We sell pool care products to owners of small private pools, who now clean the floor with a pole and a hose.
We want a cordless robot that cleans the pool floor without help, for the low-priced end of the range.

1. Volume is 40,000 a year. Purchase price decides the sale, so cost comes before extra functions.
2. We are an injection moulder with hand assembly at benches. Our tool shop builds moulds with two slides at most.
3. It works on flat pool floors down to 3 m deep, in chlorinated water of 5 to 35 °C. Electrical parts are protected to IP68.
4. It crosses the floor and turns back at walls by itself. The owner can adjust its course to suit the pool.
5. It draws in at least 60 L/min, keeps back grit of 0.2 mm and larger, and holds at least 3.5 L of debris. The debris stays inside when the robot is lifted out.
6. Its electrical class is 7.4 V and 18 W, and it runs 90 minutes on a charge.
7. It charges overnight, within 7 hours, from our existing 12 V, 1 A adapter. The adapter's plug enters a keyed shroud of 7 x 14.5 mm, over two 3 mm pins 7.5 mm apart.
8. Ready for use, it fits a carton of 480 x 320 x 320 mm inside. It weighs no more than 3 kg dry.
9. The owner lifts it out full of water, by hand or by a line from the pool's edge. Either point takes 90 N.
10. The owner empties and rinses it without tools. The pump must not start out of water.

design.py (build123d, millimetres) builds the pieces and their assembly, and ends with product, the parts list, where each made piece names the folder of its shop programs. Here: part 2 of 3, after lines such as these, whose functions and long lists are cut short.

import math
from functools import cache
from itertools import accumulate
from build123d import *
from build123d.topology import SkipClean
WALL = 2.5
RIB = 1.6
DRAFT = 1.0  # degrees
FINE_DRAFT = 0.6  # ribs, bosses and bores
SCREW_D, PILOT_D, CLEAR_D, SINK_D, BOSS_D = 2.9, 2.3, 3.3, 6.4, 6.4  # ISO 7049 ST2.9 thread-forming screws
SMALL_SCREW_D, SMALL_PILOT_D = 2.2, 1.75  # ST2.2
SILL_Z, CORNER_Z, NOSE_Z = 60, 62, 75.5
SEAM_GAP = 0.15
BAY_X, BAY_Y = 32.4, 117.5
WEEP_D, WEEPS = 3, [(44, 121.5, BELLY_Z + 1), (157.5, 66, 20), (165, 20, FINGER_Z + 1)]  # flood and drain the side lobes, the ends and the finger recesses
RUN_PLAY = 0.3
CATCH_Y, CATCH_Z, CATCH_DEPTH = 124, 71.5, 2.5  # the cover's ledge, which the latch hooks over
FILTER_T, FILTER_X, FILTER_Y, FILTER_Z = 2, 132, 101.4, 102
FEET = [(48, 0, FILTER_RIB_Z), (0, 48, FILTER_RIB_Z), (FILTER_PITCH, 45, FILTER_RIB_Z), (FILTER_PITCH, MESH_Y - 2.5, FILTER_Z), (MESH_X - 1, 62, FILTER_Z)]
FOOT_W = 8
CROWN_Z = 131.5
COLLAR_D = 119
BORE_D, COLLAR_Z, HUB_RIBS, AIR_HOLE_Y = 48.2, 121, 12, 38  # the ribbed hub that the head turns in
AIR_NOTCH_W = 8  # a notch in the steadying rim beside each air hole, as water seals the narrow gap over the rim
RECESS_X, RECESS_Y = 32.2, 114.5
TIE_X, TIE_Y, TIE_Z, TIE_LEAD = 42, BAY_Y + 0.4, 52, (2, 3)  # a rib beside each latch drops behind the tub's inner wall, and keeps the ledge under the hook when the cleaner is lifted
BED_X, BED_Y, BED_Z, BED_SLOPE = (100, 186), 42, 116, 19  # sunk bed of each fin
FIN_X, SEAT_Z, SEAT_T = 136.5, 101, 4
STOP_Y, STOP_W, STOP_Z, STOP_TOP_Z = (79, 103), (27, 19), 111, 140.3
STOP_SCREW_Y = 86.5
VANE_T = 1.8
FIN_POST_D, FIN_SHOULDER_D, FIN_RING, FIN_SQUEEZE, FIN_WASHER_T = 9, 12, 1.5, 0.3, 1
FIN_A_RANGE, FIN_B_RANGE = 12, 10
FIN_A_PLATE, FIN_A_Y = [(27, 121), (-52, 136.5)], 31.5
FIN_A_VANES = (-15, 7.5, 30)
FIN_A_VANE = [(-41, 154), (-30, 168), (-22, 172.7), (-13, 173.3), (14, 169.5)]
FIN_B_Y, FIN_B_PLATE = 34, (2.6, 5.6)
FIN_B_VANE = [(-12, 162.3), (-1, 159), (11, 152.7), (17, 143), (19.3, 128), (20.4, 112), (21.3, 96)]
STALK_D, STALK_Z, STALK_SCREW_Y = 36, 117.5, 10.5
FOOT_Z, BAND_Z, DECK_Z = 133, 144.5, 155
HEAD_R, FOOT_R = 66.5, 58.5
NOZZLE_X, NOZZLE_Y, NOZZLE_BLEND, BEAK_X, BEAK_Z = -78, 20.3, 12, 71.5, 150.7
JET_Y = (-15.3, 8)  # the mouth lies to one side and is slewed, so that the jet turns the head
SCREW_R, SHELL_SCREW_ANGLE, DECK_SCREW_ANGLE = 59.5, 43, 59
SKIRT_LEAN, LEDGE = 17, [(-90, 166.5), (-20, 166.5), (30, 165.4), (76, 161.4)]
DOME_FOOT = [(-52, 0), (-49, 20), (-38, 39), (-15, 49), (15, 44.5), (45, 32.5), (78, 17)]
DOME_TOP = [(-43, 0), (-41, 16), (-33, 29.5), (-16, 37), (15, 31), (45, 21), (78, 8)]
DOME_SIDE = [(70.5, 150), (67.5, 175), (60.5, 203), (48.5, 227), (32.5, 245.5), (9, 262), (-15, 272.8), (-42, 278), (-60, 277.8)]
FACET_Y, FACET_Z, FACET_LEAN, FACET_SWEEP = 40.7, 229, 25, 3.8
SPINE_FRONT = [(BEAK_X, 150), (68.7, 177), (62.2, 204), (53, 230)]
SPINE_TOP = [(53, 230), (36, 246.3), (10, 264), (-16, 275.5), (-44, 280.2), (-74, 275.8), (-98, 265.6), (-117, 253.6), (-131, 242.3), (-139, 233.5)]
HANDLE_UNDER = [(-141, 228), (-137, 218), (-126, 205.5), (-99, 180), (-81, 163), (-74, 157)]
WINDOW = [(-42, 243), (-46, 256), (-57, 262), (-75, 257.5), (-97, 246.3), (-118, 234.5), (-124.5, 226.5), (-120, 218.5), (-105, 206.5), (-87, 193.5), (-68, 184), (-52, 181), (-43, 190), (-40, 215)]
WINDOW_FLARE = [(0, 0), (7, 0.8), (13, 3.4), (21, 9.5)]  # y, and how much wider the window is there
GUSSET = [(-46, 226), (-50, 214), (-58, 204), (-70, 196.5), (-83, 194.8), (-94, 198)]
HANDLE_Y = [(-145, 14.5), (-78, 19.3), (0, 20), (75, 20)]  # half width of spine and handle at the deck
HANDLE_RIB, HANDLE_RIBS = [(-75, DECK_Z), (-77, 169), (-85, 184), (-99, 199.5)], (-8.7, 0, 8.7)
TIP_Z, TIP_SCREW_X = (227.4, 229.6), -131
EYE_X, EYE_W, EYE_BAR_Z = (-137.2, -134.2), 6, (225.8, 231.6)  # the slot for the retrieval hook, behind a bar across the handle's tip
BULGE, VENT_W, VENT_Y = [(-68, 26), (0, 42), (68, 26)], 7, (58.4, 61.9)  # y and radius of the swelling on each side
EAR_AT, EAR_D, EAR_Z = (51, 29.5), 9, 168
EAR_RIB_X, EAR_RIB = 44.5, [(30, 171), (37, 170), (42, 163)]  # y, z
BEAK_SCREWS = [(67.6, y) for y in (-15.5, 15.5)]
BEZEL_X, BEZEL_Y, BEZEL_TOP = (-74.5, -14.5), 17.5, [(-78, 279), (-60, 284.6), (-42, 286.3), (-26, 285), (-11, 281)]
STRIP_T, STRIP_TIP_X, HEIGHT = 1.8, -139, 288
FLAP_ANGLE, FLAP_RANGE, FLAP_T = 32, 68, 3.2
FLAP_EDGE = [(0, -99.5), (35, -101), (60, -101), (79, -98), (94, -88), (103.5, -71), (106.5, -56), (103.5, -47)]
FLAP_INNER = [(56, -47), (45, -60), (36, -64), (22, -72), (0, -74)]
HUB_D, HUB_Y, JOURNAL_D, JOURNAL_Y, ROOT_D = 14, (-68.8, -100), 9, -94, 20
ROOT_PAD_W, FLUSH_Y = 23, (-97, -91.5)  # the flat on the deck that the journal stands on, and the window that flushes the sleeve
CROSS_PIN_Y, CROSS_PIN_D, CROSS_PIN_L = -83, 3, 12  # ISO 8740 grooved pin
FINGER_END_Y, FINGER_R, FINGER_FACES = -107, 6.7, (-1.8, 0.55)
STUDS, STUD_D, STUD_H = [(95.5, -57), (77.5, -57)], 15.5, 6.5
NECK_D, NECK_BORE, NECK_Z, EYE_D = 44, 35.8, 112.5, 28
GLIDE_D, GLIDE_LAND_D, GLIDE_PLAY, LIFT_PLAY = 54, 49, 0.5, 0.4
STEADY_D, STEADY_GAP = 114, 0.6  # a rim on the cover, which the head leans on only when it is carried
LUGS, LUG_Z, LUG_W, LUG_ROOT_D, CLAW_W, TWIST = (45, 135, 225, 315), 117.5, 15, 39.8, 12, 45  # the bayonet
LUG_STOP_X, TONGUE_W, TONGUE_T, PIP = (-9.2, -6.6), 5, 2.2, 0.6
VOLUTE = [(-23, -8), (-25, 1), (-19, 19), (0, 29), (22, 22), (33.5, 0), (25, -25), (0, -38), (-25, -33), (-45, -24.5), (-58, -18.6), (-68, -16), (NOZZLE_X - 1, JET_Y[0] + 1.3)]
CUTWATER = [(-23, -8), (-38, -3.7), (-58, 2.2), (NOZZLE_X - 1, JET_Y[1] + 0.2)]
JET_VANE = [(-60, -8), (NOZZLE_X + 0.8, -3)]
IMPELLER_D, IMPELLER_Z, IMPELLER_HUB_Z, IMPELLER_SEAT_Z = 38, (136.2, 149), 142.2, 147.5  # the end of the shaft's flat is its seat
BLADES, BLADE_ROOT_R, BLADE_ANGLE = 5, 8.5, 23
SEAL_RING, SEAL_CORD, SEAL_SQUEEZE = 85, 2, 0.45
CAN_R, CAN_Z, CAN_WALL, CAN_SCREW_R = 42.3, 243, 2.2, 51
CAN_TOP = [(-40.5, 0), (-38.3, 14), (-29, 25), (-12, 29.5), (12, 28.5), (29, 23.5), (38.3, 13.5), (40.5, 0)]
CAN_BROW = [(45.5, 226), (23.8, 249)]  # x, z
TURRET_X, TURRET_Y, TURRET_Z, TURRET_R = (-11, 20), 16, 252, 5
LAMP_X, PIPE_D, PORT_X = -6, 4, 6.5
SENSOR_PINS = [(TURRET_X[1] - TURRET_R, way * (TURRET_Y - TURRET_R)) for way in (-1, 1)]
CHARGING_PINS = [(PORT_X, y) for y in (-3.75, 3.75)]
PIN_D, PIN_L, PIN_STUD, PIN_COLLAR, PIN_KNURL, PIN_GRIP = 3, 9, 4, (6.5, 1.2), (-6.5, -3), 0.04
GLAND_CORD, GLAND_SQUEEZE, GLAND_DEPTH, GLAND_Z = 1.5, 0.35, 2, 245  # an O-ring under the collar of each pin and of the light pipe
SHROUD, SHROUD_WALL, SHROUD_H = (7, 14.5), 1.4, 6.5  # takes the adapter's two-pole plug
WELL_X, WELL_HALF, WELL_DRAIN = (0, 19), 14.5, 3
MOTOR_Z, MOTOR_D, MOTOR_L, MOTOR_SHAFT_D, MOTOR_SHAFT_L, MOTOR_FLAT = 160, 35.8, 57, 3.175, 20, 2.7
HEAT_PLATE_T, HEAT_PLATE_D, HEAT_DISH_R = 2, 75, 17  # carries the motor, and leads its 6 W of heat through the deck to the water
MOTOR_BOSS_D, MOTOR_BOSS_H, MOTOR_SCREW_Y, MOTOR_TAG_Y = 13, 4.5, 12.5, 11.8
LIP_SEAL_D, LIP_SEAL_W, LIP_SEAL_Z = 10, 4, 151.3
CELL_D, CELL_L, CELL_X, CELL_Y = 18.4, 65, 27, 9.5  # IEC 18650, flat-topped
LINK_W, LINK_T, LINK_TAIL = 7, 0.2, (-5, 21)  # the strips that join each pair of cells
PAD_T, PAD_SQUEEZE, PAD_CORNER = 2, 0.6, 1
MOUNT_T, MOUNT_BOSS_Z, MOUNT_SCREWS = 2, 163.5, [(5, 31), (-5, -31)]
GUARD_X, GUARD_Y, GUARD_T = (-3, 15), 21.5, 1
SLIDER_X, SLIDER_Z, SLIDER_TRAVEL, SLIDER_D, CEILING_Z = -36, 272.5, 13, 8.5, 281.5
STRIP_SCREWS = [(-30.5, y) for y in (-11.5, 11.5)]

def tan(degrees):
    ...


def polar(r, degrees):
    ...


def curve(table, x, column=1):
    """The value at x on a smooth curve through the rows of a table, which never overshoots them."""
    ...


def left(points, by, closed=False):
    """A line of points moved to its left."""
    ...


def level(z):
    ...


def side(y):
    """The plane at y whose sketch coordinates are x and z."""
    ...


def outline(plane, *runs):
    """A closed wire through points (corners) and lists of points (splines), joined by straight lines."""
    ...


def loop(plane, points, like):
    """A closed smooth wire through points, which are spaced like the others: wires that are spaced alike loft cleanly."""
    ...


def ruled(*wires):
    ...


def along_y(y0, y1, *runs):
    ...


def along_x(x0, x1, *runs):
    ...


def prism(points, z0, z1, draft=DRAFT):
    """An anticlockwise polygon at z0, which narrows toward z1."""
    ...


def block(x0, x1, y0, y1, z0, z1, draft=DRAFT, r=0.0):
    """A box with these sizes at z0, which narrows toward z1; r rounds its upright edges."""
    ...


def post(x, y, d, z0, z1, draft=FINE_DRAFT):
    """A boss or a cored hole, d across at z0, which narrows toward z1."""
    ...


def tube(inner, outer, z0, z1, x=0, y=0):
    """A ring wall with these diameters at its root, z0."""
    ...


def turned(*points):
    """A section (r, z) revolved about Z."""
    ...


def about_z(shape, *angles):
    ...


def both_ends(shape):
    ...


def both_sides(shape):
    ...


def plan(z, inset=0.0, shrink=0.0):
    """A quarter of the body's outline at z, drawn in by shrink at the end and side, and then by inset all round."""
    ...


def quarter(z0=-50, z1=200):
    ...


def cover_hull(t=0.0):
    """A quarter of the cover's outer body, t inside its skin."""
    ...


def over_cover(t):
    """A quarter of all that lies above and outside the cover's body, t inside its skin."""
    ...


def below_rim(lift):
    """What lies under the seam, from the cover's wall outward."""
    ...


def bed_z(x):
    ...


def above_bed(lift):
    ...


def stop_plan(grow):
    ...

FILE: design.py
def cover_hollows(t):
    """Everything that is sunk into the cover from above, grown by t."""
    latch = block(-RECESS_X - t, RECESS_X + t, RECESS_Y - t, 170, CATCH_Z - t, 125, -DRAFT, 3 + t)
    bed = block(BED_X[0] - t, BED_X[1] + t, -BED_Y - t, BED_Y + t, 75, 135, -DRAFT, 6 + t) & above_bed(-t * 1.06)
    return [latch, bed, prism(stop_plan(0.2 + t), STOP_Z - t, 135, -DRAFT)]


@cache
def cover_room(t):
    with BuildPart() as room:
        add(cover_hull(t) - post(0, 0, COLLAR_D - 28, 125, 140, 0))
        add(post(0, 0, COLLAR_D - 2 * t, CROWN_Z - t, 120, -DRAFT) & quarter())
        add(cover_hollows(t), mode=Mode.SUBTRACT)
    return room.part


def latch_notch(top):
    """The gap in the cover's side, in which the latch stands."""
    return block(-RECESS_X, RECESS_X, CATCH_Y, 170, top, 40, -DRAFT)


def fin_marks(span, count):
    """The ticks that a fin's pointer is set to."""
    tick = Location((-FIN_X + BED_X[0] - 6, 0, 120.4), (0, 12, 0)) * block(-3.5, 3.5, -0.5, 0.5, -0.3, 3, -10)
    return [Location((FIN_X, 0, 0)) * mark for mark in about_z(tick, *(span * k / (count - 1) for k in range(count)))]


POINTER_R, POINTER_W, PEG_D = 32, 4, 4.5


@cache
def cover_quarter():
    latch_recess, fin_bed, stop_seat = cover_hollows(0)
    with BuildPart() as cover:
        add(cover_hull() - post(0, 0, COLLAR_D - 24, 122, 140, 0))
        for hollow, r in ((latch_recess, 1.8), (fin_bed, 1.2)):
            before = cover.part
            add(hollow, mode=Mode.SUBTRACT)
            fillet([edge for edge in new_edges(before, hollow, combined=cover.part) if edge.center().Z > 80 and min(edge.center().X, edge.center().Y) > 0.1], r)
        add(post(0, 0, COLLAR_D, CROWN_Z, 120, -DRAFT) & quarter())
        add([cover_room(WALL), stop_seat], mode=Mode.SUBTRACT)
        add(latch_notch(CATCH_Z), mode=Mode.SUBTRACT)
        add(below_rim(SEAM_GAP), mode=Mode.SUBTRACT)
        # a skirt under the latch's recess stands on the filter's ear and shuts off the latch's bay, and tabs inside the rim locate the cover on the tub
        foot = SILL_Z + FILTER_T
        skirt = block(-RECESS_X - 2.2, RECESS_X + 2.2, RECESS_Y - 2.2, 150, CATCH_Z - 1, SILL_Z + SEAM_GAP + 0.1, FINE_DRAFT, 5) & quarter()
        skirt -= [block(-RECESS_X - 0.5, RECESS_X + 0.5, RECESS_Y - 0.5, 160, CATCH_Z, SILL_Z - 1, -FINE_DRAFT, 3.3), block(-50, 50, 100, BAY_Y + 0.3, SILL_Z - 1, foot)]
        add(skirt & cover_hull(WALL / 2))
        lead_in = along_x(TIE_X - 1, TIE_X + RIB + 1, (TIE_Y - TIE_LEAD[0], TIE_Z), (TIE_Y + TIE_LEAD[0], TIE_Z), (TIE_Y - TIE_LEAD[0], TIE_Z + 2 * TIE_LEAD[1]))
        tie = block(TIE_X, TIE_X + RIB - 0.2, TIE_Y, 150, TIE_Z, 100, -FINE_DRAFT) - lead_in
        tabs = tie + block(192, 210, 30, 30 + RIB, NOSE_Z - 6, 100, -FINE_DRAFT)
        add((tabs & ruled(plan(50, WALL + 0.9), plan(105, WALL - 0.3))) - over_cover(WALL / 2))
        # the swivel's hub with its ribs, the steadying rim, a hole that lets the air out, and the feet on the filter
        hub_r, rib_r = BORE_D / 2 + 1, COLLAR_D / 2 - 1.5
        rib = along_y(-2, 2, (hub_r, CROWN_Z - 1), (hub_r, COLLAR_Z + 0.5), (rib_r - 14, COLLAR_Z + 0.5), (rib_r, CROWN_Z - 4.2), (rib_r, CROWN_Z - 1)) & block(20, 70, -1, 1, CROWN_Z - 1, COLLAR_Z, FINE_DRAFT)
        add(post(0, 0, BORE_D + 2 * WALL + 0.4, CROWN_Z - 1, COLLAR_Z) & quarter())
        add(about_z(rib, *range(180 // HUB_RIBS, 90, 360 // HUB_RIBS)))
        air_notch = block(-AIR_NOTCH_W / 2, AIR_NOTCH_W / 2, AIR_HOLE_Y, COLLAR_D / 2, CROWN_Z, FOOT_Z, -3)
        add((tube(STEADY_D - 2 * WALL, STEADY_D, CROWN_Z, FOOT_Z - STEADY_GAP) & quarter()) - air_notch)
        add([post(0, 0, BORE_D, COLLAR_Z, CROWN_Z + 1, -FINE_DRAFT), post(0, 0, BORE_D + 1.2, CROWN_Z, CROWN_Z - 0.6, 45), post(0, AIR_HOLE_Y, WEEP_D, CROWN_Z - 5, CROWN_Z + 1, 0)], mode=Mode.SUBTRACT)
        for x, y, z in FEET:
            cross = [block(x - u / 2, x + u / 2, y - v / 2, y + v / 2, z, CROWN_Z - 1, -FINE_DRAFT) for u, v in ((FOOT_W, RIB - 0.2), (RIB - 0.2, FOOT_W))]
            add((cross[0] + cross[1]) & (quarter() if math.hypot(x, y) < COLLAR_D / 2 else cover_hull(WALL / 2)))
        add(post(0, STOP_SCREW_Y, CLEAR_D, STOP_Z - 5, STOP_Z + 1, 0), mode=Mode.SUBTRACT)
    return cover.part


FIN_SEATS = [(FIN_X, 0, FIN_POST_D + 0.4, FIN_SHOULDER_D + 1.5), *((-FIN_X, y, CLEAR_D, BOSS_D + 0.8) for y in (-STALK_SCREW_Y, STALK_SCREW_Y))]  # x, y, hole, seat


def make_cover():
    aside = math.degrees(math.asin((POINTER_W + PEG_D) / 2 / POINTER_R))
    first = cover_quarter()
    with BuildPart() as cover, SkipClean():
        add(first, clean=False)
        mirror(about=Plane.XZ)
        mirror(about=Plane.YZ)
        for x, y, hole, seat in FIN_SEATS:
            add(post(x, y, seat + 4, SEAT_Z + 6, SEAT_Z - SEAT_T) - both_ends(above_bed(-1)))
            add([post(x, y, seat, SEAT_Z, 115, -DRAFT), post(x, y, hole, 90, 110, 0)], mode=Mode.SUBTRACT)
        # the pegs between which fin B's pointer moves
        for x, y in (polar(POINTER_R, 180 - aside), polar(POINTER_R, 180 + FIN_B_RANGE + aside)):
            add(post(FIN_X + x, y, PEG_D, bed_z(FIN_X + x) - 1, bed_z(FIN_X + x) + 5))
        add(fin_marks(FIN_B_RANGE, 2) + [mark.rotate(Axis.Z, 180) for mark in fin_marks(FIN_A_RANGE, 3)], mode=Mode.SUBTRACT)
    return cover.part


STOP_BLADE_X, STOP_BLADE_Y = (0.7, 4.2), (101.5, 109.5)
STOP_OVERHANG = [(105.5, 116), (STOP_BLADE_Y[1], STOP_TOP_Z - 4)]  # the blade's outer edge, y, z


def stop_body(t):
    top = [(STOP_Y[0] - 2, 128.6 - t), (STOP_Y[1] + 2, 114.6 - t)]
    return prism(stop_plan(-t), STOP_Z - t, 135, DRAFT if t else -DRAFT) & along_x(-20, 20, (top[0][0], 100), (top[1][0], 100), *top[::-1])


def make_swivel_stop():
    """The one on the +y side; the flap's finger meets the flat face of its blade."""
    (x0, x1), (y0, y1) = STOP_BLADE_X, STOP_BLADE_Y
    with BuildPart() as stop:
        add(stop_body(0))
        with BuildPart():
            add(along_x(-10, 5, (90, 119), (STOP_Y[1], 114.8), *STOP_OVERHANG, (y1 - 1, STOP_TOP_Z - 1), (y1 - 3.5, STOP_TOP_Z), (y0 + 0.8, STOP_TOP_Z), (y0 - 1.5, 129), (y0 - 4, 125), (90, 123.5)))
            add(along_y(80, 115, (-x0 + 0.5, 112), (-x0, STOP_TOP_Z + 1), (-x1 + 1.4, STOP_TOP_Z + 1), (-x1 - 0.4, 112)), mode=Mode.INTERSECT)
        add(along_y(96, 101, (-9.5, 116), (-2, 116), (-2, 131)) & block(-20, 20, 97.2, 99.6, 115, 132))  # gusset
        add(stop_body(2), mode=Mode.SUBTRACT)
        add(post(0, STOP_SCREW_Y, BOSS_D, STOP_Z, 128, -FINE_DRAFT) - (post(0, STOP_SCREW_Y, 12, STOP_Z + 1, 130, 0) - stop_body(1)))
        add(post(0, STOP_SCREW_Y, PILOT_D + 0.05, STOP_Z, STOP_Z + 10.2, DRAFT), mode=Mode.SUBTRACT)
    return stop.part


def vane(y, z0, top, *runs):
    """A thin upright plate that thickens toward its foot."""
    half = VANE_T / 2
    foot = half + (top - z0) * tan(FINE_DRAFT)
    return along_y(y - 3, y + 3, *runs) & along_x(-80, 80, (y - foot, z0), (y + foot, z0), (y + half, top + 1), (y - half, top + 1))


def fin_pivot(seat_z, top_z):
    """A fin's post, which passes its seat and takes a screw from below."""
    foot = seat_z - SEAT_T - FIN_RING + FIN_SQUEEZE
    return post(0, 0, FIN_SHOULDER_D, seat_z, top_z, -DRAFT) + post(0, 0, FIN_POST_D, foot, seat_z + 1, -DRAFT), post(0, 0, 2.85, foot, top_z - 1, DRAFT)


def fin_a_z(x):
    (x0, z0), (x1, z1) = FIN_A_PLATE
    return z0 + (z1 - z0) * (x - x0) / (x1 - x0)


def above_fin_a(lift):
    return along_y(-60, 60, (-80, fin_a_z(-80) + lift), (60, fin_a_z(60) + lift), (60, 200), (-80, 200))


def make_fin_a():
    """Three vanes on a raked plate, about its pivot."""
    (front, _), (tail, _) = FIN_A_PLATE
    pivot, pilot = fin_pivot(STALK_Z, fin_a_z(0) + 1)
    with BuildPart() as fin:
        add(block(tail, front, -FIN_A_Y, FIN_A_Y, 115, 150, FINE_DRAFT) & above_fin_a(0) - above_fin_a(WALL))
        add(block(tail, front, -FIN_A_Y, -FIN_A_Y + 2.8, 115, 150, FINE_DRAFT) & above_fin_a(1) - above_fin_a(7))  # the turned-up edge
        fillet([edge for edge in fin.faces().sort_by(SortBy.AREA)[-1].edges() if edge.length > 70], 2)
        for y in FIN_A_VANES:
            add(vane(y, 120, FIN_A_VANE[-2][1], [(tail + 0.8, fin_a_z(tail) + 1.2), *FIN_A_VANE[:-1]], FIN_A_VANE[-1], (front - 1.5, fin_a_z(front - 1.5) + 1.2)))
        add(tube(STALK_D - 4.4, STALK_D, 132, STALK_Z + 0.4) - above_fin_a(1))
        add(block(-46, -STALK_D / 2 + 1.3, -1, 1, 137, 118) & along_y(-3, 3, (-15, STALK_Z + 1), (-45, fin_a_z(-45) + 1), (-15, fin_a_z(-15) + 1)))
        add(block(STALK_D / 2 - 1, front - 1, -1, 1, STALK_Z + 0.4, 126, -FINE_DRAFT) - above_fin_a(1))  # the keel, which the stalk's pegs stop
        add(block(front - 2, POINTER_R + 1, -POINTER_W / 2, POINTER_W / 2, fin_a_z(front) + 0.3, fin_a_z(front) + 2.3, 0))
        add(pivot - above_fin_a(1.5))
        add(pilot, mode=Mode.SUBTRACT)
    return fin.part


def over_bed(lift, turn=0):
    """What lies above a fin's bed, about the fin's pivot."""
    return above_bed(lift).translate((-FIN_X, 0, 0)).rotate(Axis.Z, turn)


def make_fin_stalk():
    """Stands in the cover's bed under fin A, drawn about the pivot."""
    peg_r = STALK_D / 2 + 4
    aside = math.degrees(math.asin((1.05 + PEG_D / 2) / peg_r))
    with BuildPart() as stalk:
        add(post(0, 0, STALK_D, STALK_Z, 90, -DRAFT))
        add(about_z(along_y(-3, 3, (16, STALK_Z - 1), (18.5, STALK_Z - 1), (39, 88), (16, 88)) & block(10, 42, -1.2, 1.2, 88, STALK_Z, FINE_DRAFT), 90, 150, 210, 270))
        for x, y in (polar(peg_r, -aside), polar(peg_r, FIN_A_RANGE + aside)):  # the pegs between which the fin's keel moves
            add(post(x, y, PEG_D, STALK_Z + 3, 100, -FINE_DRAFT))
        add(block(14, peg_r + 3, -6.5, 11, 100, STALK_Z) & over_bed(0, 180) - over_bed(2, 180))
        add(over_bed(0.2, 180), mode=Mode.INTERSECT)
        add(post(0, 0, STALK_D - 2 * WALL, STALK_Z - WALL, 88, -DRAFT), mode=Mode.SUBTRACT)
        add(post(0, 0, FIN_SHOULDER_D + 4.5, STALK_Z - 1, STALK_Z - SEAT_T))
        add(post(0, 0, FIN_POST_D + 0.4, STALK_Z, 110, -DRAFT), mode=Mode.SUBTRACT)
        for y in (-STALK_SCREW_Y, STALK_SCREW_Y):
            add(post(0, y, BOSS_D, SEAT_Z, STALK_Z - 1, -DRAFT))
            add(post(0, y, PILOT_D + 0.1, SEAT_Z, STALK_Z - 2.5, DRAFT), mode=Mode.SUBTRACT)
    return stalk.part


def make_fin_b():
    """Three vanes on a plate that lies in the cover's bed, about its pivot."""
    front, (top_x, top) = -27.5, FIN_B_VANE[0]
    pivot, pilot = fin_pivot(SEAT_Z, bed_z(FIN_X) + 5.4)
    plate = over_bed(FIN_B_PLATE[0]) - over_bed(FIN_B_PLATE[1])
    with BuildPart() as fin:
        add(block(front, 22, -FIN_B_Y - 1.9, FIN_B_Y + 1.9, 90, 125, FINE_DRAFT, 1) & plate)
        add(block(-POINTER_R - 3, front + 2, -POINTER_W / 2, POINTER_W / 2, 105, 125, FINE_DRAFT) & plate)
        for y in (-FIN_B_Y, 0, FIN_B_Y):
            add(vane(y, 98, top, (front - 3, 105), (top_x - 3, top - 2.2), FIN_B_VANE, (0, 90)) & over_bed(3.6))
        add(pivot - over_bed(4))
        add(pilot, mode=Mode.SUBTRACT)
    return fin.part


# ---------------------------------------------------------------- head shell


def head_plan(z, r, inset=0.0):
    """The head's outline at z: a circle of radius r that runs out into the nozzle at the rear."""
    less = inset + (HEAD_R - r) * 0.08
    x, y, r, blend = NOZZLE_X + less, NOZZLE_Y - less, r - inset, NOZZLE_BLEND + inset
    centre = Vector(-math.sqrt((r + blend) ** 2 - (y + blend) ** 2), y + blend, z)
    a, b = Vector(centre.X, y, z), Vector(centre.X * r / (r + blend), centre.Y * r / (r + blend), z)
    corner, middle = Vector(x, y, z), centre + ((a + b) / 2 - centre).normalized() * blend
    far_corner, far_a, far_middle, far_b = (Vector(p.X, -p.Y, z) for p in (corner, a, middle, b))
    arcs = [Edge.make_three_point_arc(*points) for points in ((a, middle, b), (b, (r, 0, z), far_b), (far_b, far_middle, far_a))]
    return Wire([Edge.make_line(far_corner, corner), Edge.make_line(corner, a), *arcs, Edge.make_line(far_a, far_corner)])


def skirt(t, top):
    """The shell's foot, which leans inward, t inside its skin."""
    low = DECK_Z - 2 * t
    return ruled(head_plan(low, HEAD_R + 2 * t * tan(SKIRT_LEAN), t * 1.05), head_plan(top, HEAD_R - (top - DECK_Z) * tan(SKIRT_LEAN), t * 1.05))


@cache
def window(t):
    """The handle's opening, which flares to both sides, grown by t."""
    start = WINDOW[-1:] + WINDOW[:-1]
    halves = [Solid.make_loft([loop(side(way * y), left(start, -grow - t * (1 + y / 70), True), start) for y, grow in WINDOW_FLARE]) for way in (1, -1)]
    return halves[0] + halves[1]


def handle_width(t, draft=DRAFT, z=DECK_Z):
    """The slab that spine and handle lie in: it has its sizes at z, and narrows upward by draft."""
    wires = []
    for at in (140, 300):
        edge = [(x, y - t - (at - z) * tan(draft)) for x, y in HANDLE_Y]
        wires.append(outline(level(at), [(x, -y) for x, y in edge], edge[::-1]))
    return ruled(*wires)


def spine_side(t):
    """Spine and handle seen from the side, t inside their skin."""
    corner = len(SPINE_FRONT)
    line = left([*SPINE_FRONT, *SPINE_TOP[1:], *HANDLE_UNDER, (HANDLE_UNDER[-1][0], 150)], t)
    return along_y(-30, 30, line[:corner], line[corner - 1 : -1], line[-1])


def teardrop(t):
    """The dome's flanks, t inside their skin."""
    return ruled(*(outline(level(z), left([(x, -y) for x, y in half[:0:-1]] + half, -t)) for z, half in ((150, DOME_FOOT), (285, DOME_TOP))))


@cache
def dome(t):
    """The hood over the sealed housing, t inside its skin."""
    facet = Location((0, FACET_Y - t * 1.1, FACET_Z), (0, 0, -FACET_SWEEP)) * along_x(-80, 100, (20 * tan(FACET_LEAN), -20), (-70 * tan(FACET_LEAN), 70), (40, 70), (40, -20))
    with BuildPart() as body:
        add(teardrop(t))
        add(along_y(-60, 60, left(DOME_SIDE, t), (-60, 140), (DOME_SIDE[0][0] - t, 140)), mode=Mode.INTERSECT)
        add(both_sides(facet), mode=Mode.SUBTRACT)
    return body.part


def shoulder(t):
    """The skirt, topped by a ledge that swells on each side, t inside its skin."""
    def profile(r):
        low = math.degrees(math.asin(15.5 / r))
        arc = [(x, DECK_Z + z) for x, z in (polar(r, 180 - low - k * (90 - low) / 3) for k in range(7))]
        rear, front = ([(x, curve(LEDGE, x) + rise) for x, rise in run] for run in (((-90, 0), (-72, 0), (-r - 13, 0), (-r - 3, 0.3)), ((r + 3, 0.4), (r + 13, 0), (66, 0), (76, 0))))
        return rear + arc + front

    like, wires = profile(30), []
    steps = [0, *accumulate(math.dist(a, b) for a, b in zip(like, like[1:]))]
    for y, r in BULGE:
        top = [Vector(x, y, z) for x, z in left(profile(r), -t * 1.04)]
        base = [top[-1], Vector(top[-1].X, y, 140), Vector(top[0].X, y, 140), top[0]]
        wires.append(Wire([Edge.make_spline(top, parameters=steps), *(Edge.make_line(a, b) for a, b in zip(base, base[1:]))]))
    return Solid.make_loft(wires) & skirt(t, 212)


def ears(t):
    return [post(EAR_AT[0], way * EAR_AT[1], EAR_D - 2 * t, DECK_Z, EAR_Z - t, DRAFT) for way in (1, -1)]


def slider_bay(t):
    return block(-52 - t, BEZEL_X[1] - 2.5 + t, -BEZEL_Y + 2.5 - t, BEZEL_Y - 2.5 + t, SLIDER_Z - t, 295, -DRAFT, 5 + t)


def port_well(t):
    """The well in the spine over the charging socket and the water sensor, which drains under its wall."""
    return block(WELL_X[0] - t, WELL_X[1] + t, -WELL_HALF - t, WELL_HALF + t, TURRET_Z + WELL_DRAIN, 280, -DRAFT, 4 + t)


def lower_channel(t):
    """The open channel under the handle."""
    x, top = -65.8 + WALL - t, TIP_Z[0] + (WALL - t) / 2
    return (handle_width(t) & along_y(-40, 40, (-150, 150), (x, 150), (x - 0.8, 190), (-120, 226), (-120, top), (-150, top))) - window(t)


def grip_channel(t):
    """The channel in the top of the handle, which the strip covers."""
    floor = TIP_Z[1] - (WALL - t) / 2
    above = along_y(-40, 40, (-150, floor), (-121, floor), (-60, 250), (-41, 250), (-40, 300), (-150, 300))
    return (handle_width(t + 2, -FINE_DRAFT, 250) & above) - window(t) - teardrop(WALL - t - 0.2)


@cache
def shell_room(t):
    """The inside of the head shell, t from its skin."""
    with BuildPart() as room:
        add(dome(t))
        add(shoulder(t) - block(-90, -64.07 - WALL + t, -30, 30, 140, 175, -DRAFT))
        add(spine_side(t) & handle_width(t) & block(-30, 90, -40, 40, 140, 300, 0))
        add(ears(t))
        add((handle_width(t) & block(-63.9 - WALL + t, -40, -30, 30, 150, 190)) - window(t))
        add(slider_bay(t), mode=Mode.SUBTRACT)
    return room.part


def shell_vents():
    return both_sides(block(-VENT_W / 2, VENT_W / 2, *VENT_Y, 160, 190, -DRAFT, 1))


def slider_slot(z0, z1):
    """The slot that the slider runs in."""
    d = SLIDER_D + 0.5
    return block(SLIDER_X - d / 2, SLIDER_X + SLIDER_TRAVEL + d / 2, -d / 2, d / 2, z0, z1, -FINE_DRAFT, d / 2 - 0.1)


SHELL_SCREWS = [polar(SCREW_R, way * a) for way in (1, -1) for a in (SHELL_SCREW_ANGLE, 180 - SHELL_SCREW_ANGLE)]
DECK_SCREWS = [polar(SCREW_R, way * a) for way in (1, -1) for a in (DECK_SCREW_ANGLE, 180 - DECK_SCREW_ANGLE)]
CAN_SCREWS = [polar(CAN_SCREW_R, a) for a in range(10, 360, 60)]

def make_head_shell():
    with BuildPart() as handle:
        add(spine_side(0) & handle_width(0))
        fillet([edge for edge in handle.edges() if abs(edge.center().Y) > 5 and edge.center().Z > 160], 1.5)
        add(window(0), mode=Mode.SUBTRACT)
        fillet([edge for edge in handle.edges() if edge.is_closed and abs(edge.center().Y) > 11], 3)
    with BuildPart() as hood:
        add(dome(0))
        fillet([edge for edge in hood.edges() if edge.center().Z > 160], 5)
    with BuildPart() as foot:
        add(shoulder(0))
        fillet([edge for edge in foot.faces().sort_by(lambda face: face.center().Z)[-1].edges() if edge.center().X > NOZZLE_X + 1], 2.5)
    with BuildPart() as shell:
        add([foot.part, hood.part])
        fillet([edge for edge in new_edges(foot.part, hood.part, combined=shell.part) if edge.center().Z > DECK_Z + 2], 4)
        before = shell.part
        add(handle.part)
        fillet([edge for edge in new_edges(before, handle.part, combined=shell.part) if -68 < edge.center().X < -52 and 160 < edge.center().Z < 170], 2)
        add(ears(0))
        add(both_sides(along_x(40, 50, *EAR_RIB, (EAR_RIB[0][0], EAR_RIB[-1][1])) & block(EAR_RIB_X - 0.9, EAR_RIB_X + 0.9, 25, 45, 162, 172)))
        add(along_y(-3, 3, GUSSET, (-80, 186), (-60, 179), (-46, 180)) & block(-100, -40, -1.3, 1.3, 178, 228, FINE_DRAFT))
        add(shell_room(WALL), mode=Mode.SUBTRACT)
        add(lower_channel(WALL), mode=Mode.SUBTRACT)
        add(grip_channel(WALL), mode=Mode.SUBTRACT)
        for y in HANDLE_RIBS:
            add((along_y(y - 2, y + 2, HANDLE_RIB, (-70, 195), (-64.5, 190), (-64.5, DECK_Z)) & block(-110, -60, y - 0.7, y + 0.7, DECK_Z, 205, -FINE_DRAFT)) - window(1))
        add(block(-100, 100, -80, 80, 130, DECK_Z, 0), mode=Mode.SUBTRACT)
        # the switch's bay, the lamp's hole and the charging well
        add(port_well(1.8) & spine_side(1))
        add([slider_bay(0), port_well(0), slider_slot(SLIDER_Z - 3, SLIDER_Z + 1), post(LAMP_X, 0, PIPE_D + 1.2, 262, 280, -DRAFT)], mode=Mode.SUBTRACT)
        add([post(x, y, CLEAR_D, SLIDER_Z - 3, SLIDER_Z + 1, 0) for x, y in STRIP_SCREWS], mode=Mode.SUBTRACT)
        # the eye for the retrieval hook, and the screw beside it
        x, (low, high) = EYE_X[0], EYE_BAR_Z
        add(along_y(-13, 13, (-145, low), (x - 1.6, low), (x, TIP_Z[0]), (x, TIP_Z[1] + 0.6), (x - 1.3, high), (-145, high)) & spine_side(0))
        add([block(*EYE_X, -EYE_W / 2, EYE_W / 2, TIP_Z[0] - 1, TIP_Z[1] + 1, 0, 1), post(TIP_SCREW_X, 0, 2.5, TIP_Z[0] - 1, TIP_Z[1] + 1, 0)], mode=Mode.SUBTRACT)
        # vents, which let the shell flood and drain
        add(shell_vents(), mode=Mode.SUBTRACT)
        add([post(EAR_AT[0], way * EAR_AT[1], 3, EAR_Z - 3, EAR_Z + 1, 0) for way in (1, -1)], mode=Mode.SUBTRACT)
        add([post(x, y, BOSS_D - 0.4, DECK_Z, curve(LEDGE, x) - 2, -DRAFT) for x, y in SHELL_SCREWS])
        add([post(x, y, PILOT_D, DECK_Z, DECK_Z + 6.8, 0) for x, y in SHELL_SCREWS], mode=Mode.SUBTRACT)
        add([post(x, y, 2 * SMALL_SCREW_D, DECK_Z, 186, -FINE_DRAFT) & spine_side(1) for x, y in BEAK_SCREWS])
        add([post(x, y, SMALL_PILOT_D + 0.05, DECK_Z, DECK_Z + 13) for x, y in BEAK_SCREWS], mode=Mode.SUBTRACT)
        add(about_z(block(HEAD_R - 4, HEAD_R + 1, -1.6, 1.6, DECK_Z, DECK_Z + 1.8, 3), 49, 131, 229, 311), mode=Mode.SUBTRACT)
    return shell.part


def bezel(t):
    """The raised frame round the switch, t inside its skin."""
    top = along_y(-30, 30, left(BEZEL_TOP, -t), (BEZEL_TOP[-1][0], 260), (BEZEL_TOP[0][0], 260))
    with BuildPart() as body:
        add(block(BEZEL_X[0] + t, BEZEL_X[1] - t, -BEZEL_Y + t, BEZEL_Y - t, 274, 290, 12, 9 - t) & top)
        fillet(body.faces().sort_by(lambda face: face.center().Z)[-1].edges(), 2.9 - t)
    return body.part


def make_handle_strip():
    """The handle's top and the switch's frame in one."""
    with BuildPart() as strip:
        add(bezel(0))
        add(spine_side(-STRIP_T) & handle_width(1.9) & block(STRIP_TIP_X, -60, -30, 30, TIP_Z[1] + 3, 300, 0))
        add(spine_side(0), mode=Mode.SUBTRACT)
        add(block(-50, BEZEL_X[1] - 3.5, -8.5, 8.5, 270, CEILING_Z, DRAFT, 2), mode=Mode.SUBTRACT)
        add(block(SLIDER_X - 12, SLIDER_X + SLIDER_TRAVEL + 6, -7, 7, CEILING_Z + 1.6, 290, -10, 6), mode=Mode.SUBTRACT)  # a dish for the finger
        add(bezel(2.4) - block(-51.5, 0, -10, 10, 260, 300, -DRAFT), mode=Mode.SUBTRACT)
        # a lip that locates it in the channel
        lips = (handle_width(WALL + 2.3, -FINE_DRAFT, 250) - handle_width(WALL + 3.9, FINE_DRAFT, 250)) & block(-122, BEZEL_X[0] - 1, -30, 30, 240, 300, DRAFT)
        add((lips & spine_side(-1)) - spine_side(2))
        add([post(x, y, BOSS_D - 0.5, SLIDER_Z, CEILING_Z + 2.6, -DRAFT) for x, y in STRIP_SCREWS])
        add([post(x, y, PILOT_D + 0.1, SLIDER_Z, SLIDER_Z + 11, DRAFT) for x, y in STRIP_SCREWS], mode=Mode.SUBTRACT)
        add(post(TIP_SCREW_X, 0, 4.4, TIP_Z[1], 248, -DRAFT) & spine_side(-1))
        add(post(TIP_SCREW_X, 0, SMALL_PILOT_D + 0.1, TIP_Z[1], TIP_Z[1] + 11, DRAFT), mode=Mode.SUBTRACT)
        add([slider_slot(CEILING_Z - 1, 290), block(-145, EYE_X[1] - 0.8, -2.5, 2.5, 245, TIP_Z[1], FINE_DRAFT, 1)], mode=Mode.SUBTRACT)
    return strip.part


SLIDER_FLANGE_X, SLIDER_W, MAGNET_D, MAGNET_T = (-13.5, 4.8), 16, 6, 3
SLIDER_FLANGE_Z, MAGNET_Z = SLIDER_Z + PAD_T - PAD_SQUEEZE, CAN_Z + 1


def make_switch_slider():
    """A hollow stem with the magnet in its foot; the flange rides between a foam pad and two skids, and takes about 6 N to slide."""
    z, top, (x0, x1), half = SLIDER_FLANGE_Z, BEZEL_TOP[2][1] - 0.6, SLIDER_FLANGE_X, SLIDER_W / 2
    with BuildPart() as slider:
        add(post(0, 0, SLIDER_D, z, MAGNET_Z))
        add(post(0, 0, SLIDER_D + 0.1, z, top))
        fillet(slider.edges().group_by(Axis.Z)[-1], 1.2)
        add(block(-1, 1, -2.8, 2.8, top, HEIGHT, 8, 0.8))  # a ridge for the thumb
        add(block(x0, x1, -half, half, z, z + 2, DRAFT, 1.5))
        add(both_sides(block(x0 + 1, x1 - 1, half - 2, half - 0.4, z + 2, CEILING_Z)))
        add([post(0, 0, MAGNET_D + 0.2, MAGNET_Z, MAGNET_Z + MAGNET_T, 0), post(0, 0, 5, MAGNET_Z, top - 2)], mode=Mode.SUBTRACT)
    return slider.part


def slider_pad_outline():
    """A fork that lies round the slider's stem, and rubs on each side of the slot."""
    (x0, x1), half, r = SLIDER_FLANGE_X, SLIDER_W / 2, SLIDER_D / 2 + 0.3
    prong = [(x0, half), (x1, half), (x1, r), (-r, r)]
    return [(x, -y) for x, y in prong] + prong[::-1]


def make_slider_pad():
    with BuildPart() as pad:
        with BuildSketch() as blank:
            Polygon(*slider_pad_outline(), align=None)
            fillet(blank.vertices(), PAD_CORNER)
        extrude(amount=PAD_T)
    return pad.part


# ---------------------------------------------------------------- pump and swivel

PLATE_Z, SEAL_Z = DECK_Z - WALL, DECK_Z + SEAL_CORD - SEAL_SQUEEZE
SHADOW = 0.6
PIN_ANGLE = 90 - FLAP_ANGLE - FLAP_RANGE / 2  # the cross pin points so far below level


def mouth(z0, z1):
    """The notch in the rear wall, in which the volute ends."""
    return block(NOZZLE_X - 2, NOZZLE_X + 4, JET_Y[0] - RIB - 0.3, JET_Y[1] + RIB + 0.3, z0, z1)


def flap_axis(d, y0, y1, draft=FINE_DRAFT):
    """A round on the flap's axis, d across at y0, which narrows toward y1."""
    return Location((0, 0, 0), (-90, 0, 0)) * post(0, 0, d, y0, y1, draft)


def make_deck(drilled=True):
    """The sealed housing's floor and the pump's lid, with the flap's journal on its side."""
    r = SEAL_RING / 2
    with BuildPart() as deck:
        add(ruled(head_plan(BAND_Z, HEAD_R, 0.2), head_plan(DECK_Z - SHADOW, HEAD_R)))
        add(ruled(head_plan(DECK_Z - SHADOW, HEAD_R, 0.8), head_plan(DECK_Z, HEAD_R, 0.9)))  # a shadow gap at the seam with the shell
        add(prism([(55, -19.8), (BEAK_X - 0.4, -19.8), (BEAK_X - 0.4, 19.8), (55, 19.8)], DECK_Z - SHADOW, BEAK_Z))
        add([post(x, y, 2 * SMALL_SCREW_D, DECK_Z - SHADOW, DECK_Z) for x, y in BEAK_SCREWS])
        add([post(x, y, SMALL_SCREW_D + 0.3, BEAK_Z, DECK_Z, 0) for x, y in BEAK_SCREWS], mode=Mode.SUBTRACT)
        add(block(-ROOT_PAD_W / 2, ROOT_PAD_W / 2, -HEAD_R - 0.4, -HEAD_R + 2.2, BAND_Z, DECK_Z - SHADOW, 0))
        add(ruled(head_plan(BAND_Z, HEAD_R, WALL), head_plan(PLATE_Z, HEAD_R, WALL + 0.15)), mode=Mode.SUBTRACT)
        add(mouth(BAND_Z, PLATE_Z), mode=Mode.SUBTRACT)
        with Locations((0, 0, BAND_Z)):
            add(flap_axis(ROOT_D - 0.6, -HEAD_R + 2.2, HUB_Y[0] + 1.3))
            add(flap_axis(HUB_D + 2, HUB_Y[0] + 1.3, HUB_Y[0] + 0.3))
            add(flap_axis(JOURNAL_D, HUB_Y[0] + 0.3, JOURNAL_Y))
            add(flap_axis(JOURNAL_D - 4.6, JOURNAL_Y, -HEAD_R), mode=Mode.SUBTRACT)
        add(block(-ROOT_D, ROOT_D, -HEAD_R + 0.15, -50, BAND_Z, BAND_Z - ROOT_D, -FINE_DRAFT), mode=Mode.SUBTRACT)
        if drilled:
            add(Solid.make_cylinder(CROSS_PIN_D / 2, JOURNAL_D + 4, cross_pin_plane().offset(-2)), mode=Mode.SUBTRACT)
        # the O-ring's groove, the shaft seal's pocket, the motor's pilot and the bosses of its mount
        add([tube(2 * r - 3.6, 2 * r - 0.1, DECK_Z, SEAL_Z), tube(2 * r + 5.4, 2 * r + 8.8, DECK_Z, SEAL_Z)])
        add([post(0, 0, LIP_SEAL_D + 4.4, LIP_SEAL_Z + LIP_SEAL_W, LIP_SEAL_Z - 1.2), tube(MOTOR_BOSS_D + 0.1, MOTOR_BOSS_D + 3.3, DECK_Z, MOTOR_Z - HEAT_PLATE_T - 0.4)])
        add([post(0, 0, LIP_SEAL_D - 0.2, LIP_SEAL_Z, DECK_Z + 1, 0), post(0, 0, 4.2, 145, DECK_Z, 0), post(0, 0, LIP_SEAL_D + 1, LIP_SEAL_Z + LIP_SEAL_W, DECK_Z - 0.3, 45)], mode=Mode.SUBTRACT)
        add([post(x, y, BOSS_D, DECK_Z, MOUNT_BOSS_Z - 0.2) for x, y in MOUNT_SCREWS])
        add([post(x, y, PILOT_D, MOUNT_BOSS_Z, DECK_Z, 0) for x, y in MOUNT_SCREWS], mode=Mode.SUBTRACT)
        add([post(x, y, BOSS_D + 0.6, PLATE_Z, BAND_Z) for x, y in SHELL_SCREWS + DECK_SCREWS])
        add([post(x, y, PILOT_D, BAND_Z, PLATE_Z, 0) for x, y in DECK_SCREWS], mode=Mode.SUBTRACT)
        add([post(x, y, CLEAR_D + 0.2, BAND_Z, DECK_Z) for x, y in SHELL_SCREWS] + [post(x, y, CLEAR_D, PLATE_Z, DECK_Z, 0) for x, y in CAN_SCREWS], mode=Mode.SUBTRACT)
    return deck.part


def cross_pin_plane():
    """The cross pin's foot, at the journal's far side, and its direction."""
    x, z = polar(1, 180 + PIN_ANGLE)
    return Plane((0, CROSS_PIN_Y, BAND_Z), z_dir=(x, 0, z)).offset(-JOURNAL_D / 2 + 0.6)


def housing_body(t):
    return ruled(head_plan(FOOT_Z + t, FOOT_R + t * 0.67, t * 1.15), head_plan(BAND_Z + t, HEAD_R - 0.3 + t * 0.67, t * 1.15))


def jet_opening(t):
    return block(NOZZLE_X - 2, NOZZLE_X + 4.5, JET_Y[0] - 0.8 - t, JET_Y[1] + 0.3 + t, FOOT_Z + WALL - t, BAND_Z + 1, -DRAFT)


def curved_wall(points, z0, z1, thick=RIB):
    """An upright wall on the left of a line, so thick at its top, z1."""
    wires = []
    for z, more in ((z0, abs(z1 - z0) * tan(FINE_DRAFT)), (z1, 0)):
        line = [(Vector(points[0]) + (Vector(points[0]) - Vector(points[1])).normalized() * more), *map(Vector, points[1:-1]), Vector(points[-1]) + (Vector(points[-1]) - Vector(points[-2])).normalized() * more]
        steps = [0, *accumulate(math.dist(a, b) for a, b in zip(points, points[1:]))]
        faces = [[Vector(x, y, z) for x, y in left([(p.X, p.Y) for p in line], by)] for by in (-more, thick + more)]
        edges = [Edge.make_spline(face, parameters=steps) for face in faces]
        wires.append(Wire([edges[0], Edge.make_line(faces[0][-1], faces[1][-1]), edges[1], Edge.make_line(faces[1][0], faces[0][0])]))
    return ruled(*wires)


def detent(grow):
    """The pip on a tongue of the bottom plate, on the +y side; grown, it is the notch in the neck's rim."""
    low, top = NECK_Z - 0.3, NECK_Z + PIP + grow
    half = 0.2 + grow / 2 + top - low
    return along_y(NECK_BORE / 2 - 0.3 - 10 * grow, LUG_ROOT_D / 2 - 0.3 + 10 * grow, (-half, low), (half, low), (0.2 + grow / 2, top), (-0.2 - grow / 2, top))


def rim_notches(t):
    """Let the air out of the pump housing."""
    notch = block(HEAD_R - 3.2 - t, HEAD_R + 1, -1.8 - t, 1.8 + t, BAND_Z, BAND_Z - 1.2 - t, 3)
    return about_z(notch, *(way * a for way in (1, -1) for a in (DECK_SCREW_ANGLE, 180 - DECK_SCREW_ANGLE)))


def make_pump_housing():
    floor = FOOT_Z + WALL
    with BuildPart() as housing:
        add(housing_body(0))
        add(housing_body(WALL), mode=Mode.SUBTRACT)
        add(jet_opening(0), mode=Mode.SUBTRACT)
        # scroll, tongue and the vane in the mouth
        walls = [curved_wall(VOLUTE, floor - 1, PLATE_Z), curved_wall(CUTWATER[::-1], floor - 1, PLATE_Z), curved_wall(JET_VANE, floor - 1, PLATE_Z, 1.2)]
        add([wall & block(NOZZLE_X + 0.65, 60, -60, 60, FOOT_Z, DECK_Z, FINE_DRAFT) for wall in walls])
        add([post(x, y, SINK_D + 3.6, FOOT_Z, BAND_Z) - (post(x, y, 20, FOOT_Z, BAND_Z, 0) - housing_body(1)) for x, y in SHELL_SCREWS + DECK_SCREWS])
        for x, y in SHELL_SCREWS + DECK_SCREWS:
            add([post(x, y, SINK_D - 0.2, FOOT_Z - 1, BAND_Z - WALL), post(x, y, CLEAR_D, FOOT_Z, BAND_Z, 0)], mode=Mode.SUBTRACT)
        add(rim_notches(0), mode=Mode.SUBTRACT)
        # ribs from the scroll to the screws, which carry the robot when it is lifted
        scroll = Solid.extrude(Face(outline(level(FOOT_Z), left(VOLUTE, RIB / 2), left(CUTWATER[::-1], RIB / 2))), (0, 0, 20))
        for x, y in SHELL_SCREWS + DECK_SCREWS:
            add(block(10, SCREW_R - 4, -1, 1, floor - 1, BAND_Z - 0.5, FINE_DRAFT).rotate(Axis.Z, math.degrees(math.atan2(y, x))) - scroll)
        # the neck that the head turns on, with the bayonet's lugs and stops, and the pump's eye
        r, root = NECK_D / 2, LUG_ROOT_D / 2
        lug = turned((root - 1, LUG_Z + 0.5), (root - 0.1, LUG_Z + 0.5), (root + 0.4, LUG_Z), (r - 0.15, LUG_Z), (r - 0.2, NECK_Z + 0.5), (r - 0.7, NECK_Z), (root - 1, NECK_Z))
        add(turned((0, FOOT_Z), (r + 0.4, FOOT_Z), (r, FOOT_Z - 0.4), (r - 0.12, COLLAR_Z + 0.4), (r - 0.6, COLLAR_Z - 0.1), (root, COLLAR_Z - 0.2), (root - 0.09, NECK_Z), (0, NECK_Z)))
        add(about_z(lug & block(10, 30, -LUG_W / 2, LUG_W / 2, LUG_Z + 0.5, NECK_Z, FINE_DRAFT), *LUGS))
        add(both_ends(block(*LUG_STOP_X, root - 4, r + 1, COLLAR_Z, NECK_Z, FINE_DRAFT) & post(0, 0, NECK_D - 1.3, COLLAR_Z, NECK_Z)))
        add(turned((0, floor), (EYE_D / 2, floor), [(EYE_D / 2 + 0.05, FOOT_Z + 1.5), (EYE_D / 2 + 0.5, FOOT_Z + 0.45), (EYE_D / 2 + 1.5, FOOT_Z)], (NECK_BORE / 2 - 0.7, FOOT_Z), (NECK_BORE / 2 - 0.22, FOOT_Z - 0.5), (NECK_BORE / 2, NECK_Z), (0, NECK_Z)), mode=Mode.SUBTRACT)
        add(both_ends(detent(0.1)), mode=Mode.SUBTRACT)
    return housing.part


def make_impeller():
    """Half open, with backswept blades; it turns clockwise, seen from above. The shaft's flat drives it, and an E-clip keeps it on."""
    low, top = IMPELLER_Z
    radii = [BLADE_ROOT_R + k * (IMPELLER_D / 2 - 0.3 - BLADE_ROOT_R) / 5 for k in range(6)]
    blade = curved_wall([polar(r, math.degrees(math.log(r / BLADE_ROOT_R) / tan(BLADE_ANGLE))) for r in radii], top - 1, low, 1.3)
    with BuildPart() as impeller:
        add(post(0, 0, IMPELLER_D, top, top - 1.8))
        add(about_z(blade, *range(0, 360, 360 // BLADES)))
        add(post(0, 0, 7.6, top - 1, IMPELLER_HUB_Z))
        with BuildSketch(level(IMPELLER_HUB_Z)):
            Circle(MOTOR_SHAFT_D / 2 - 0.015)
            with Locations((MOTOR_FLAT - MOTOR_SHAFT_D / 2 + 1, 0)):
                Rectangle(2, 4, mode=Mode.SUBTRACT)
        extrude(amount=IMPELLER_SEAT_Z - IMPELLER_HUB_Z, mode=Mode.SUBTRACT)
        add([post(0, 0, MOTOR_SHAFT_D - 0.03, IMPELLER_SEAT_Z, top, 0), post(0, 0, MOTOR_SHAFT_D + 0.7, top, top - 0.9, 45)], mode=Mode.SUBTRACT)
    return impeller.part


def make_glide_ring():
    """A flanged bush; the head rests on the narrow land next to its bore."""
    bore, outside, land = (NECK_D + GLIDE_PLAY) / 2, BORE_D / 2 - 0.15, GLIDE_LAND_D / 2
    flange = [(bore + 0.5, FOOT_Z), (land, FOOT_Z), (land + 0.4, FOOT_Z - 0.4), (GLIDE_D / 2, FOOT_Z - 0.4), (GLIDE_D / 2, CROWN_Z), (outside + 0.11, CROWN_Z)]
    with BuildPart() as ring:
        add(turned(*flange, (outside, COLLAR_Z + 0.7), (outside - 0.4, COLLAR_Z + 0.3), (bore - 0.12, COLLAR_Z + 0.3), (bore, FOOT_Z - 0.5)))
    return ring.part


GRILLE_Z, CLAW_R, SPOKE_W = (NECK_Z - 4.5, NECK_Z - 0.3), LUG_ROOT_D / 2 + 0.25, 2


def make_bottom_plate():
    """A ring whose four claws twist over the neck's lugs. Its grille is two spokes and two spring tongues, whose pips click into the neck's rim."""
    (low, high), bore, top = GRILLE_Z, NECK_D / 2 + 0.15, COLLAR_Z - LIFT_PLAY
    outside, hub_r = bore + 2.4, 6.5
    claw = turned((CLAW_R + 0.4, LUG_Z), (bore + 1, LUG_Z), (bore + 1, top), (CLAW_R + 0.3, top), (CLAW_R, top - 0.3), (CLAW_R, LUG_Z + 0.4)) & block(10, 30, -CLAW_W / 2, CLAW_W / 2, LUG_Z, top, FINE_DRAFT)
    with BuildPart() as plate:
        add(turned((bore + 0.14, low), (outside - 0.12, low), (outside, top - 3.4), (outside + 2.4, top - 2.2), (outside + 2.4, top), (bore, top)))
        add(both_ends(block(bore - 1, bore + 0.15, -SPOKE_W / 2 - 0.5, SPOKE_W / 2 + 0.5, high, top + 1, -FINE_DRAFT)), mode=Mode.SUBTRACT)
        add(about_z(claw, *LUGS))
        add(tube(2 * (hub_r - WALL), 2 * hub_r, high, low))
        add(both_ends(block(hub_r - 1, bore + 1, -SPOKE_W / 2, SPOKE_W / 2, high, low)))
        add(both_ends(block(-TONGUE_W / 2, TONGUE_W / 2, hub_r - 1.5, LUG_ROOT_D / 2 - 0.2, high, high - TONGUE_T)) + both_ends(detent(0)))
        add(both_ends(block(bore + 1, outside + 8, -1.1, 1.1, top - 1, low)))  # finger wings
    return plate.part


# ---------------------------------------------------------------- side flap


def flap_bore(floor=WALL):
    return flap_axis(JOURNAL_D + RUN_PLAY, HUB_Y[0], HUB_Y[1] + floor) + flap_axis(JOURNAL_D + 1.5, HUB_Y[0], HUB_Y[0] - 1, 45)


def make_side_flap():
    """The blade lies in z = 0 and points to -x; the window in the sleeve rides over the cross pin, which a punch drives out through the hole opposite.

    Drag holds the flap down from 0.15 m/s, with its finger 2.5 mm behind the stop; at rest its buoyancy and the stop's edge raise it, until the finger is 1 mm clear.
    """
    half = HUB_D / 2 * math.sin(math.radians(FLAP_RANGE / 2) + math.asin(CROSS_PIN_D / HUB_D))
    finger = Location((0, 0, 0), (-90, 0, 0)) * block(*FINGER_FACES, -FINGER_R, FINGER_R, HUB_Y[1], FINGER_END_Y, FINE_DRAFT, 0.6)
    with BuildPart() as flap:
        add(Solid.extrude(Face(outline(level(-FLAP_T / 2), [(-s, y) for s, y in FLAP_EDGE], [(-s, y) for s, y in FLAP_INNER])), (0, 0, FLAP_T)))
        add(flap_axis(HUB_D, *HUB_Y, 0))
        add(finger.rotate(Axis.Y, -FLAP_ANGLE))
        add(flap_bore(), mode=Mode.SUBTRACT)
        add(block(-half, half, CROSS_PIN_Y - CROSS_PIN_D / 2 - 0.3, CROSS_PIN_Y + CROSS_PIN_D / 2 + 0.3, -5.2, -2), mode=Mode.SUBTRACT)
        add(block(-half, half, CROSS_PIN_Y - CROSS_PIN_D / 2 - 0.3, CROSS_PIN_Y + CROSS_PIN_D / 2 + 0.3, -5.2, -8, -DRAFT), mode=Mode.SUBTRACT)
        add([post(0, CROSS_PIN_Y, CROSS_PIN_D - 0.4, 0, HUB_D, 0), block(-HUB_D / 2 - 1, -1.5, *FLUSH_Y, -FLAP_T / 2 - 0.6, -8, -DRAFT)], mode=Mode.SUBTRACT)
        add([tube(STUD_D - 5.4, STUD_D - 2.9, -FLAP_T / 2, -FLAP_T / 2 - 1.2, -s, y) for s, y in STUDS])  # spigots for the floats
    return flap.part


def make_float_stud():
    """A stepped cup, sealed by welding its rim, at z = 0, to the flap."""
    r = STUD_D / 2
    with BuildPart() as stud:
        add(turned((r, 0), (r - 0.1, 3), (r - 2.4, 3.4), (r - 2.9, STUD_H - 0.8), (r - 3.7, STUD_H), (0, STUD_H), (0, STUD_H - 1.2), (r - 4.1, STUD_H - 1.2), (r - 3.6, 2.1), (r - 1.45, 1.8), (r - 1.4, 0)))
    return stud.part


# ---------------------------------------------------------------- sealed housing and what it holds

CELL_Z = MOTOR_Z + LINK_T
TOP_LINK_Z = CELL_Z + CELL_L
HOLDER_Z = TOP_LINK_Z + LINK_T + PAD_T - PAD_SQUEEZE
PEGS = [(way * (CELL_X + dx), 0) for way in (1, -1) for dx in (-5.8, 5.8)]  # in the valleys between the cells
PINS = SENSOR_PINS + CHARGING_PINS


def can_plan(z, t):
    """The sealed housing's section at z, t inside its skin: round at the foot, oval at the top."""
    ring = [(x, -y) for x, y in CAN_TOP[1:-1]] + CAN_TOP[::-1]
    share = (z - SEAL_Z) / (CAN_Z - SEAL_Z)
    points = [tuple(v * (share + (1 - share) * CAN_R / math.hypot(*point)) for v in point) for point in ring]
    return loop(level(z), left(points, t, True), ring)


@cache
def can_body(t):
    brow = left(CAN_BROW, t)
    with BuildPart() as body:
        add(ruled(can_plan(SEAL_Z - t, t), can_plan(CAN_Z - t, t)))
        add(along_y(-50, 50, *brow, (60, brow[1][1]), (60, brow[0][1])), mode=Mode.SUBTRACT)
        add(block(TURRET_X[0] + t, TURRET_X[1] - t, -TURRET_Y + t, TURRET_Y - t, CAN_Z - t - 1, TURRET_Z - t, DRAFT, TURRET_R - t))
    return body.part


def shroud(grow, z0, z1, draft):
    """The room of the adapter's plug round the charging pins, grown by so much."""
    x, y = (size / 2 + grow for size in SHROUD)
    return block(PORT_X - x, PORT_X + x, -y, y, z0, z1, draft, x - 0.5)


def make_sealed_housing():
    r, flange_z = SEAL_RING / 2, SEAL_Z + 3
    with BuildPart() as can:
        add(can_body(0))
        add(post(0, 0, 2 * CAN_SCREW_R + 1, SEAL_Z, flange_z))
        add(can_body(CAN_WALL), mode=Mode.SUBTRACT)
        add([post(x, y, BOSS_D + 0.4, SEAL_Z, DECK_Z + 7.2) for x, y in CAN_SCREWS])
        add([post(x, y, BOSS_D + 0.4, SEAL_Z, DECK_Z) for x, y in CAN_SCREWS])
        add(about_z(block(r - 1.6, CAN_SCREW_R - 2, -1.2, 1.2, SEAL_Z, DECK_Z + 6.5), *range(10, 360, 60)))
        add([post(x, y, PILOT_D, DECK_Z, DECK_Z + 8, 0) for x, y in CAN_SCREWS], mode=Mode.SUBTRACT)
        # a boss and a gland for each pin and for the light pipe
        glands, ceiling = [(*at, PIN_D) for at in PINS] + [(LAMP_X, 0, PIPE_D)], TURRET_Z - CAN_WALL
        add([shroud(0.6, ceiling, GLAND_Z, FINE_DRAFT), *(post(x, y, d + 5, ceiling, GLAND_Z) for x, y, d in glands if x != PORT_X)])
        add([post(x, y, d + 2 * (GLAND_CORD - GLAND_SQUEEZE), TURRET_Z, TURRET_Z - GLAND_DEPTH, 0) for x, y, d in glands], mode=Mode.SUBTRACT)
        add([post(x, y, d + 2 * GLAND_CORD - 0.1, TURRET_Z, TURRET_Z - 0.6, 30) for x, y, d in glands], mode=Mode.SUBTRACT)
        add([post(*at, PIN_D - PIN_GRIP, GLAND_Z, TURRET_Z, 0) for at in PINS] + [post(LAMP_X, 0, PIPE_D + 0.1, TURRET_Z, GLAND_Z)], mode=Mode.SUBTRACT)
        # the charging socket's shroud, whose slot keys the plug and drains it, and a dam that parts the film of water between the sensor pins
        top = TURRET_Z + SHROUD_H
        add(shroud(SHROUD_WALL, TURRET_Z, top, FINE_DRAFT) - [shroud(0, TURRET_Z, top, -FINE_DRAFT), block(0, PORT_X, -1, 1, TURRET_Z, top, -FINE_DRAFT)])
        add(block(PORT_X + SHROUD[0] / 2 + 0.5, WELL_X[1] - 1, -CAN_WALL / 2, CAN_WALL / 2, TURRET_Z, top, FINE_DRAFT))
    return can.part


def guard_slot(z0, z1):
    """A pocket that takes an end of the protection board."""
    (x0, x1), y0, y1 = GUARD_X, GUARD_Y, GUARD_Y + GUARD_T
    return block(x0 - 1.8, x1 + 1.8, y0 - 1.8, y1 + 1.8, z0, z1) - block(x0 - 0.1, x1 + 0.1, y0 - 0.1, y1 + 0.1, z0, z1, -3)


HEAT_FLANGE_Z, HEAT_HOLES = DECK_Z + HEAT_PLATE_T, [(0, 0, MOTOR_BOSS_D + 0.3), *((0, y, 3.4) for y in (-MOTOR_SCREW_Y, MOTOR_SCREW_Y)), *((x, y, BOSS_D + 0.4) for x, y in MOUNT_SCREWS)]


def dish(t, r, to_z):
    """What lies between z = to_z and the face that is t under the heat plate's top, out to radius r."""
    rise = MOTOR_Z - HEAT_FLANGE_Z
    line = left([(0, MOTOR_Z), (HEAT_DISH_R, MOTOR_Z), (HEAT_DISH_R + rise, HEAT_FLANGE_Z), (r, HEAT_FLANGE_Z)], -t)
    with BuildPart() as body:
        with BuildSketch(Plane.XZ) as section:
            Polygon(*line, (r, to_z), (0, to_z), align=None)
            for (x, z), radius in zip(line[1:3], (2 * HEAT_PLATE_T - t, HEAT_PLATE_T + t)):
                fillet(section.vertices().sort_by_distance((x, z))[0], radius)
        revolve(axis=Axis.Z)
    return body.part


def make_heat_plate():
    """A pressed dish: the motor is screwed to its top, and its flange lies on the deck in thermal paste."""
    with BuildPart() as plate:
        add(dish(0, HEAT_PLATE_D / 2, DECK_Z - 5))
        add(dish(HEAT_PLATE_T, HEAT_PLATE_D, DECK_Z - 6), mode=Mode.SUBTRACT)
        add([post(x, y, d, DECK_Z - 1, MOTOR_Z + 1, 0) for x, y, d in HEAT_HOLES], mode=Mode.SUBTRACT)
    return plate.part
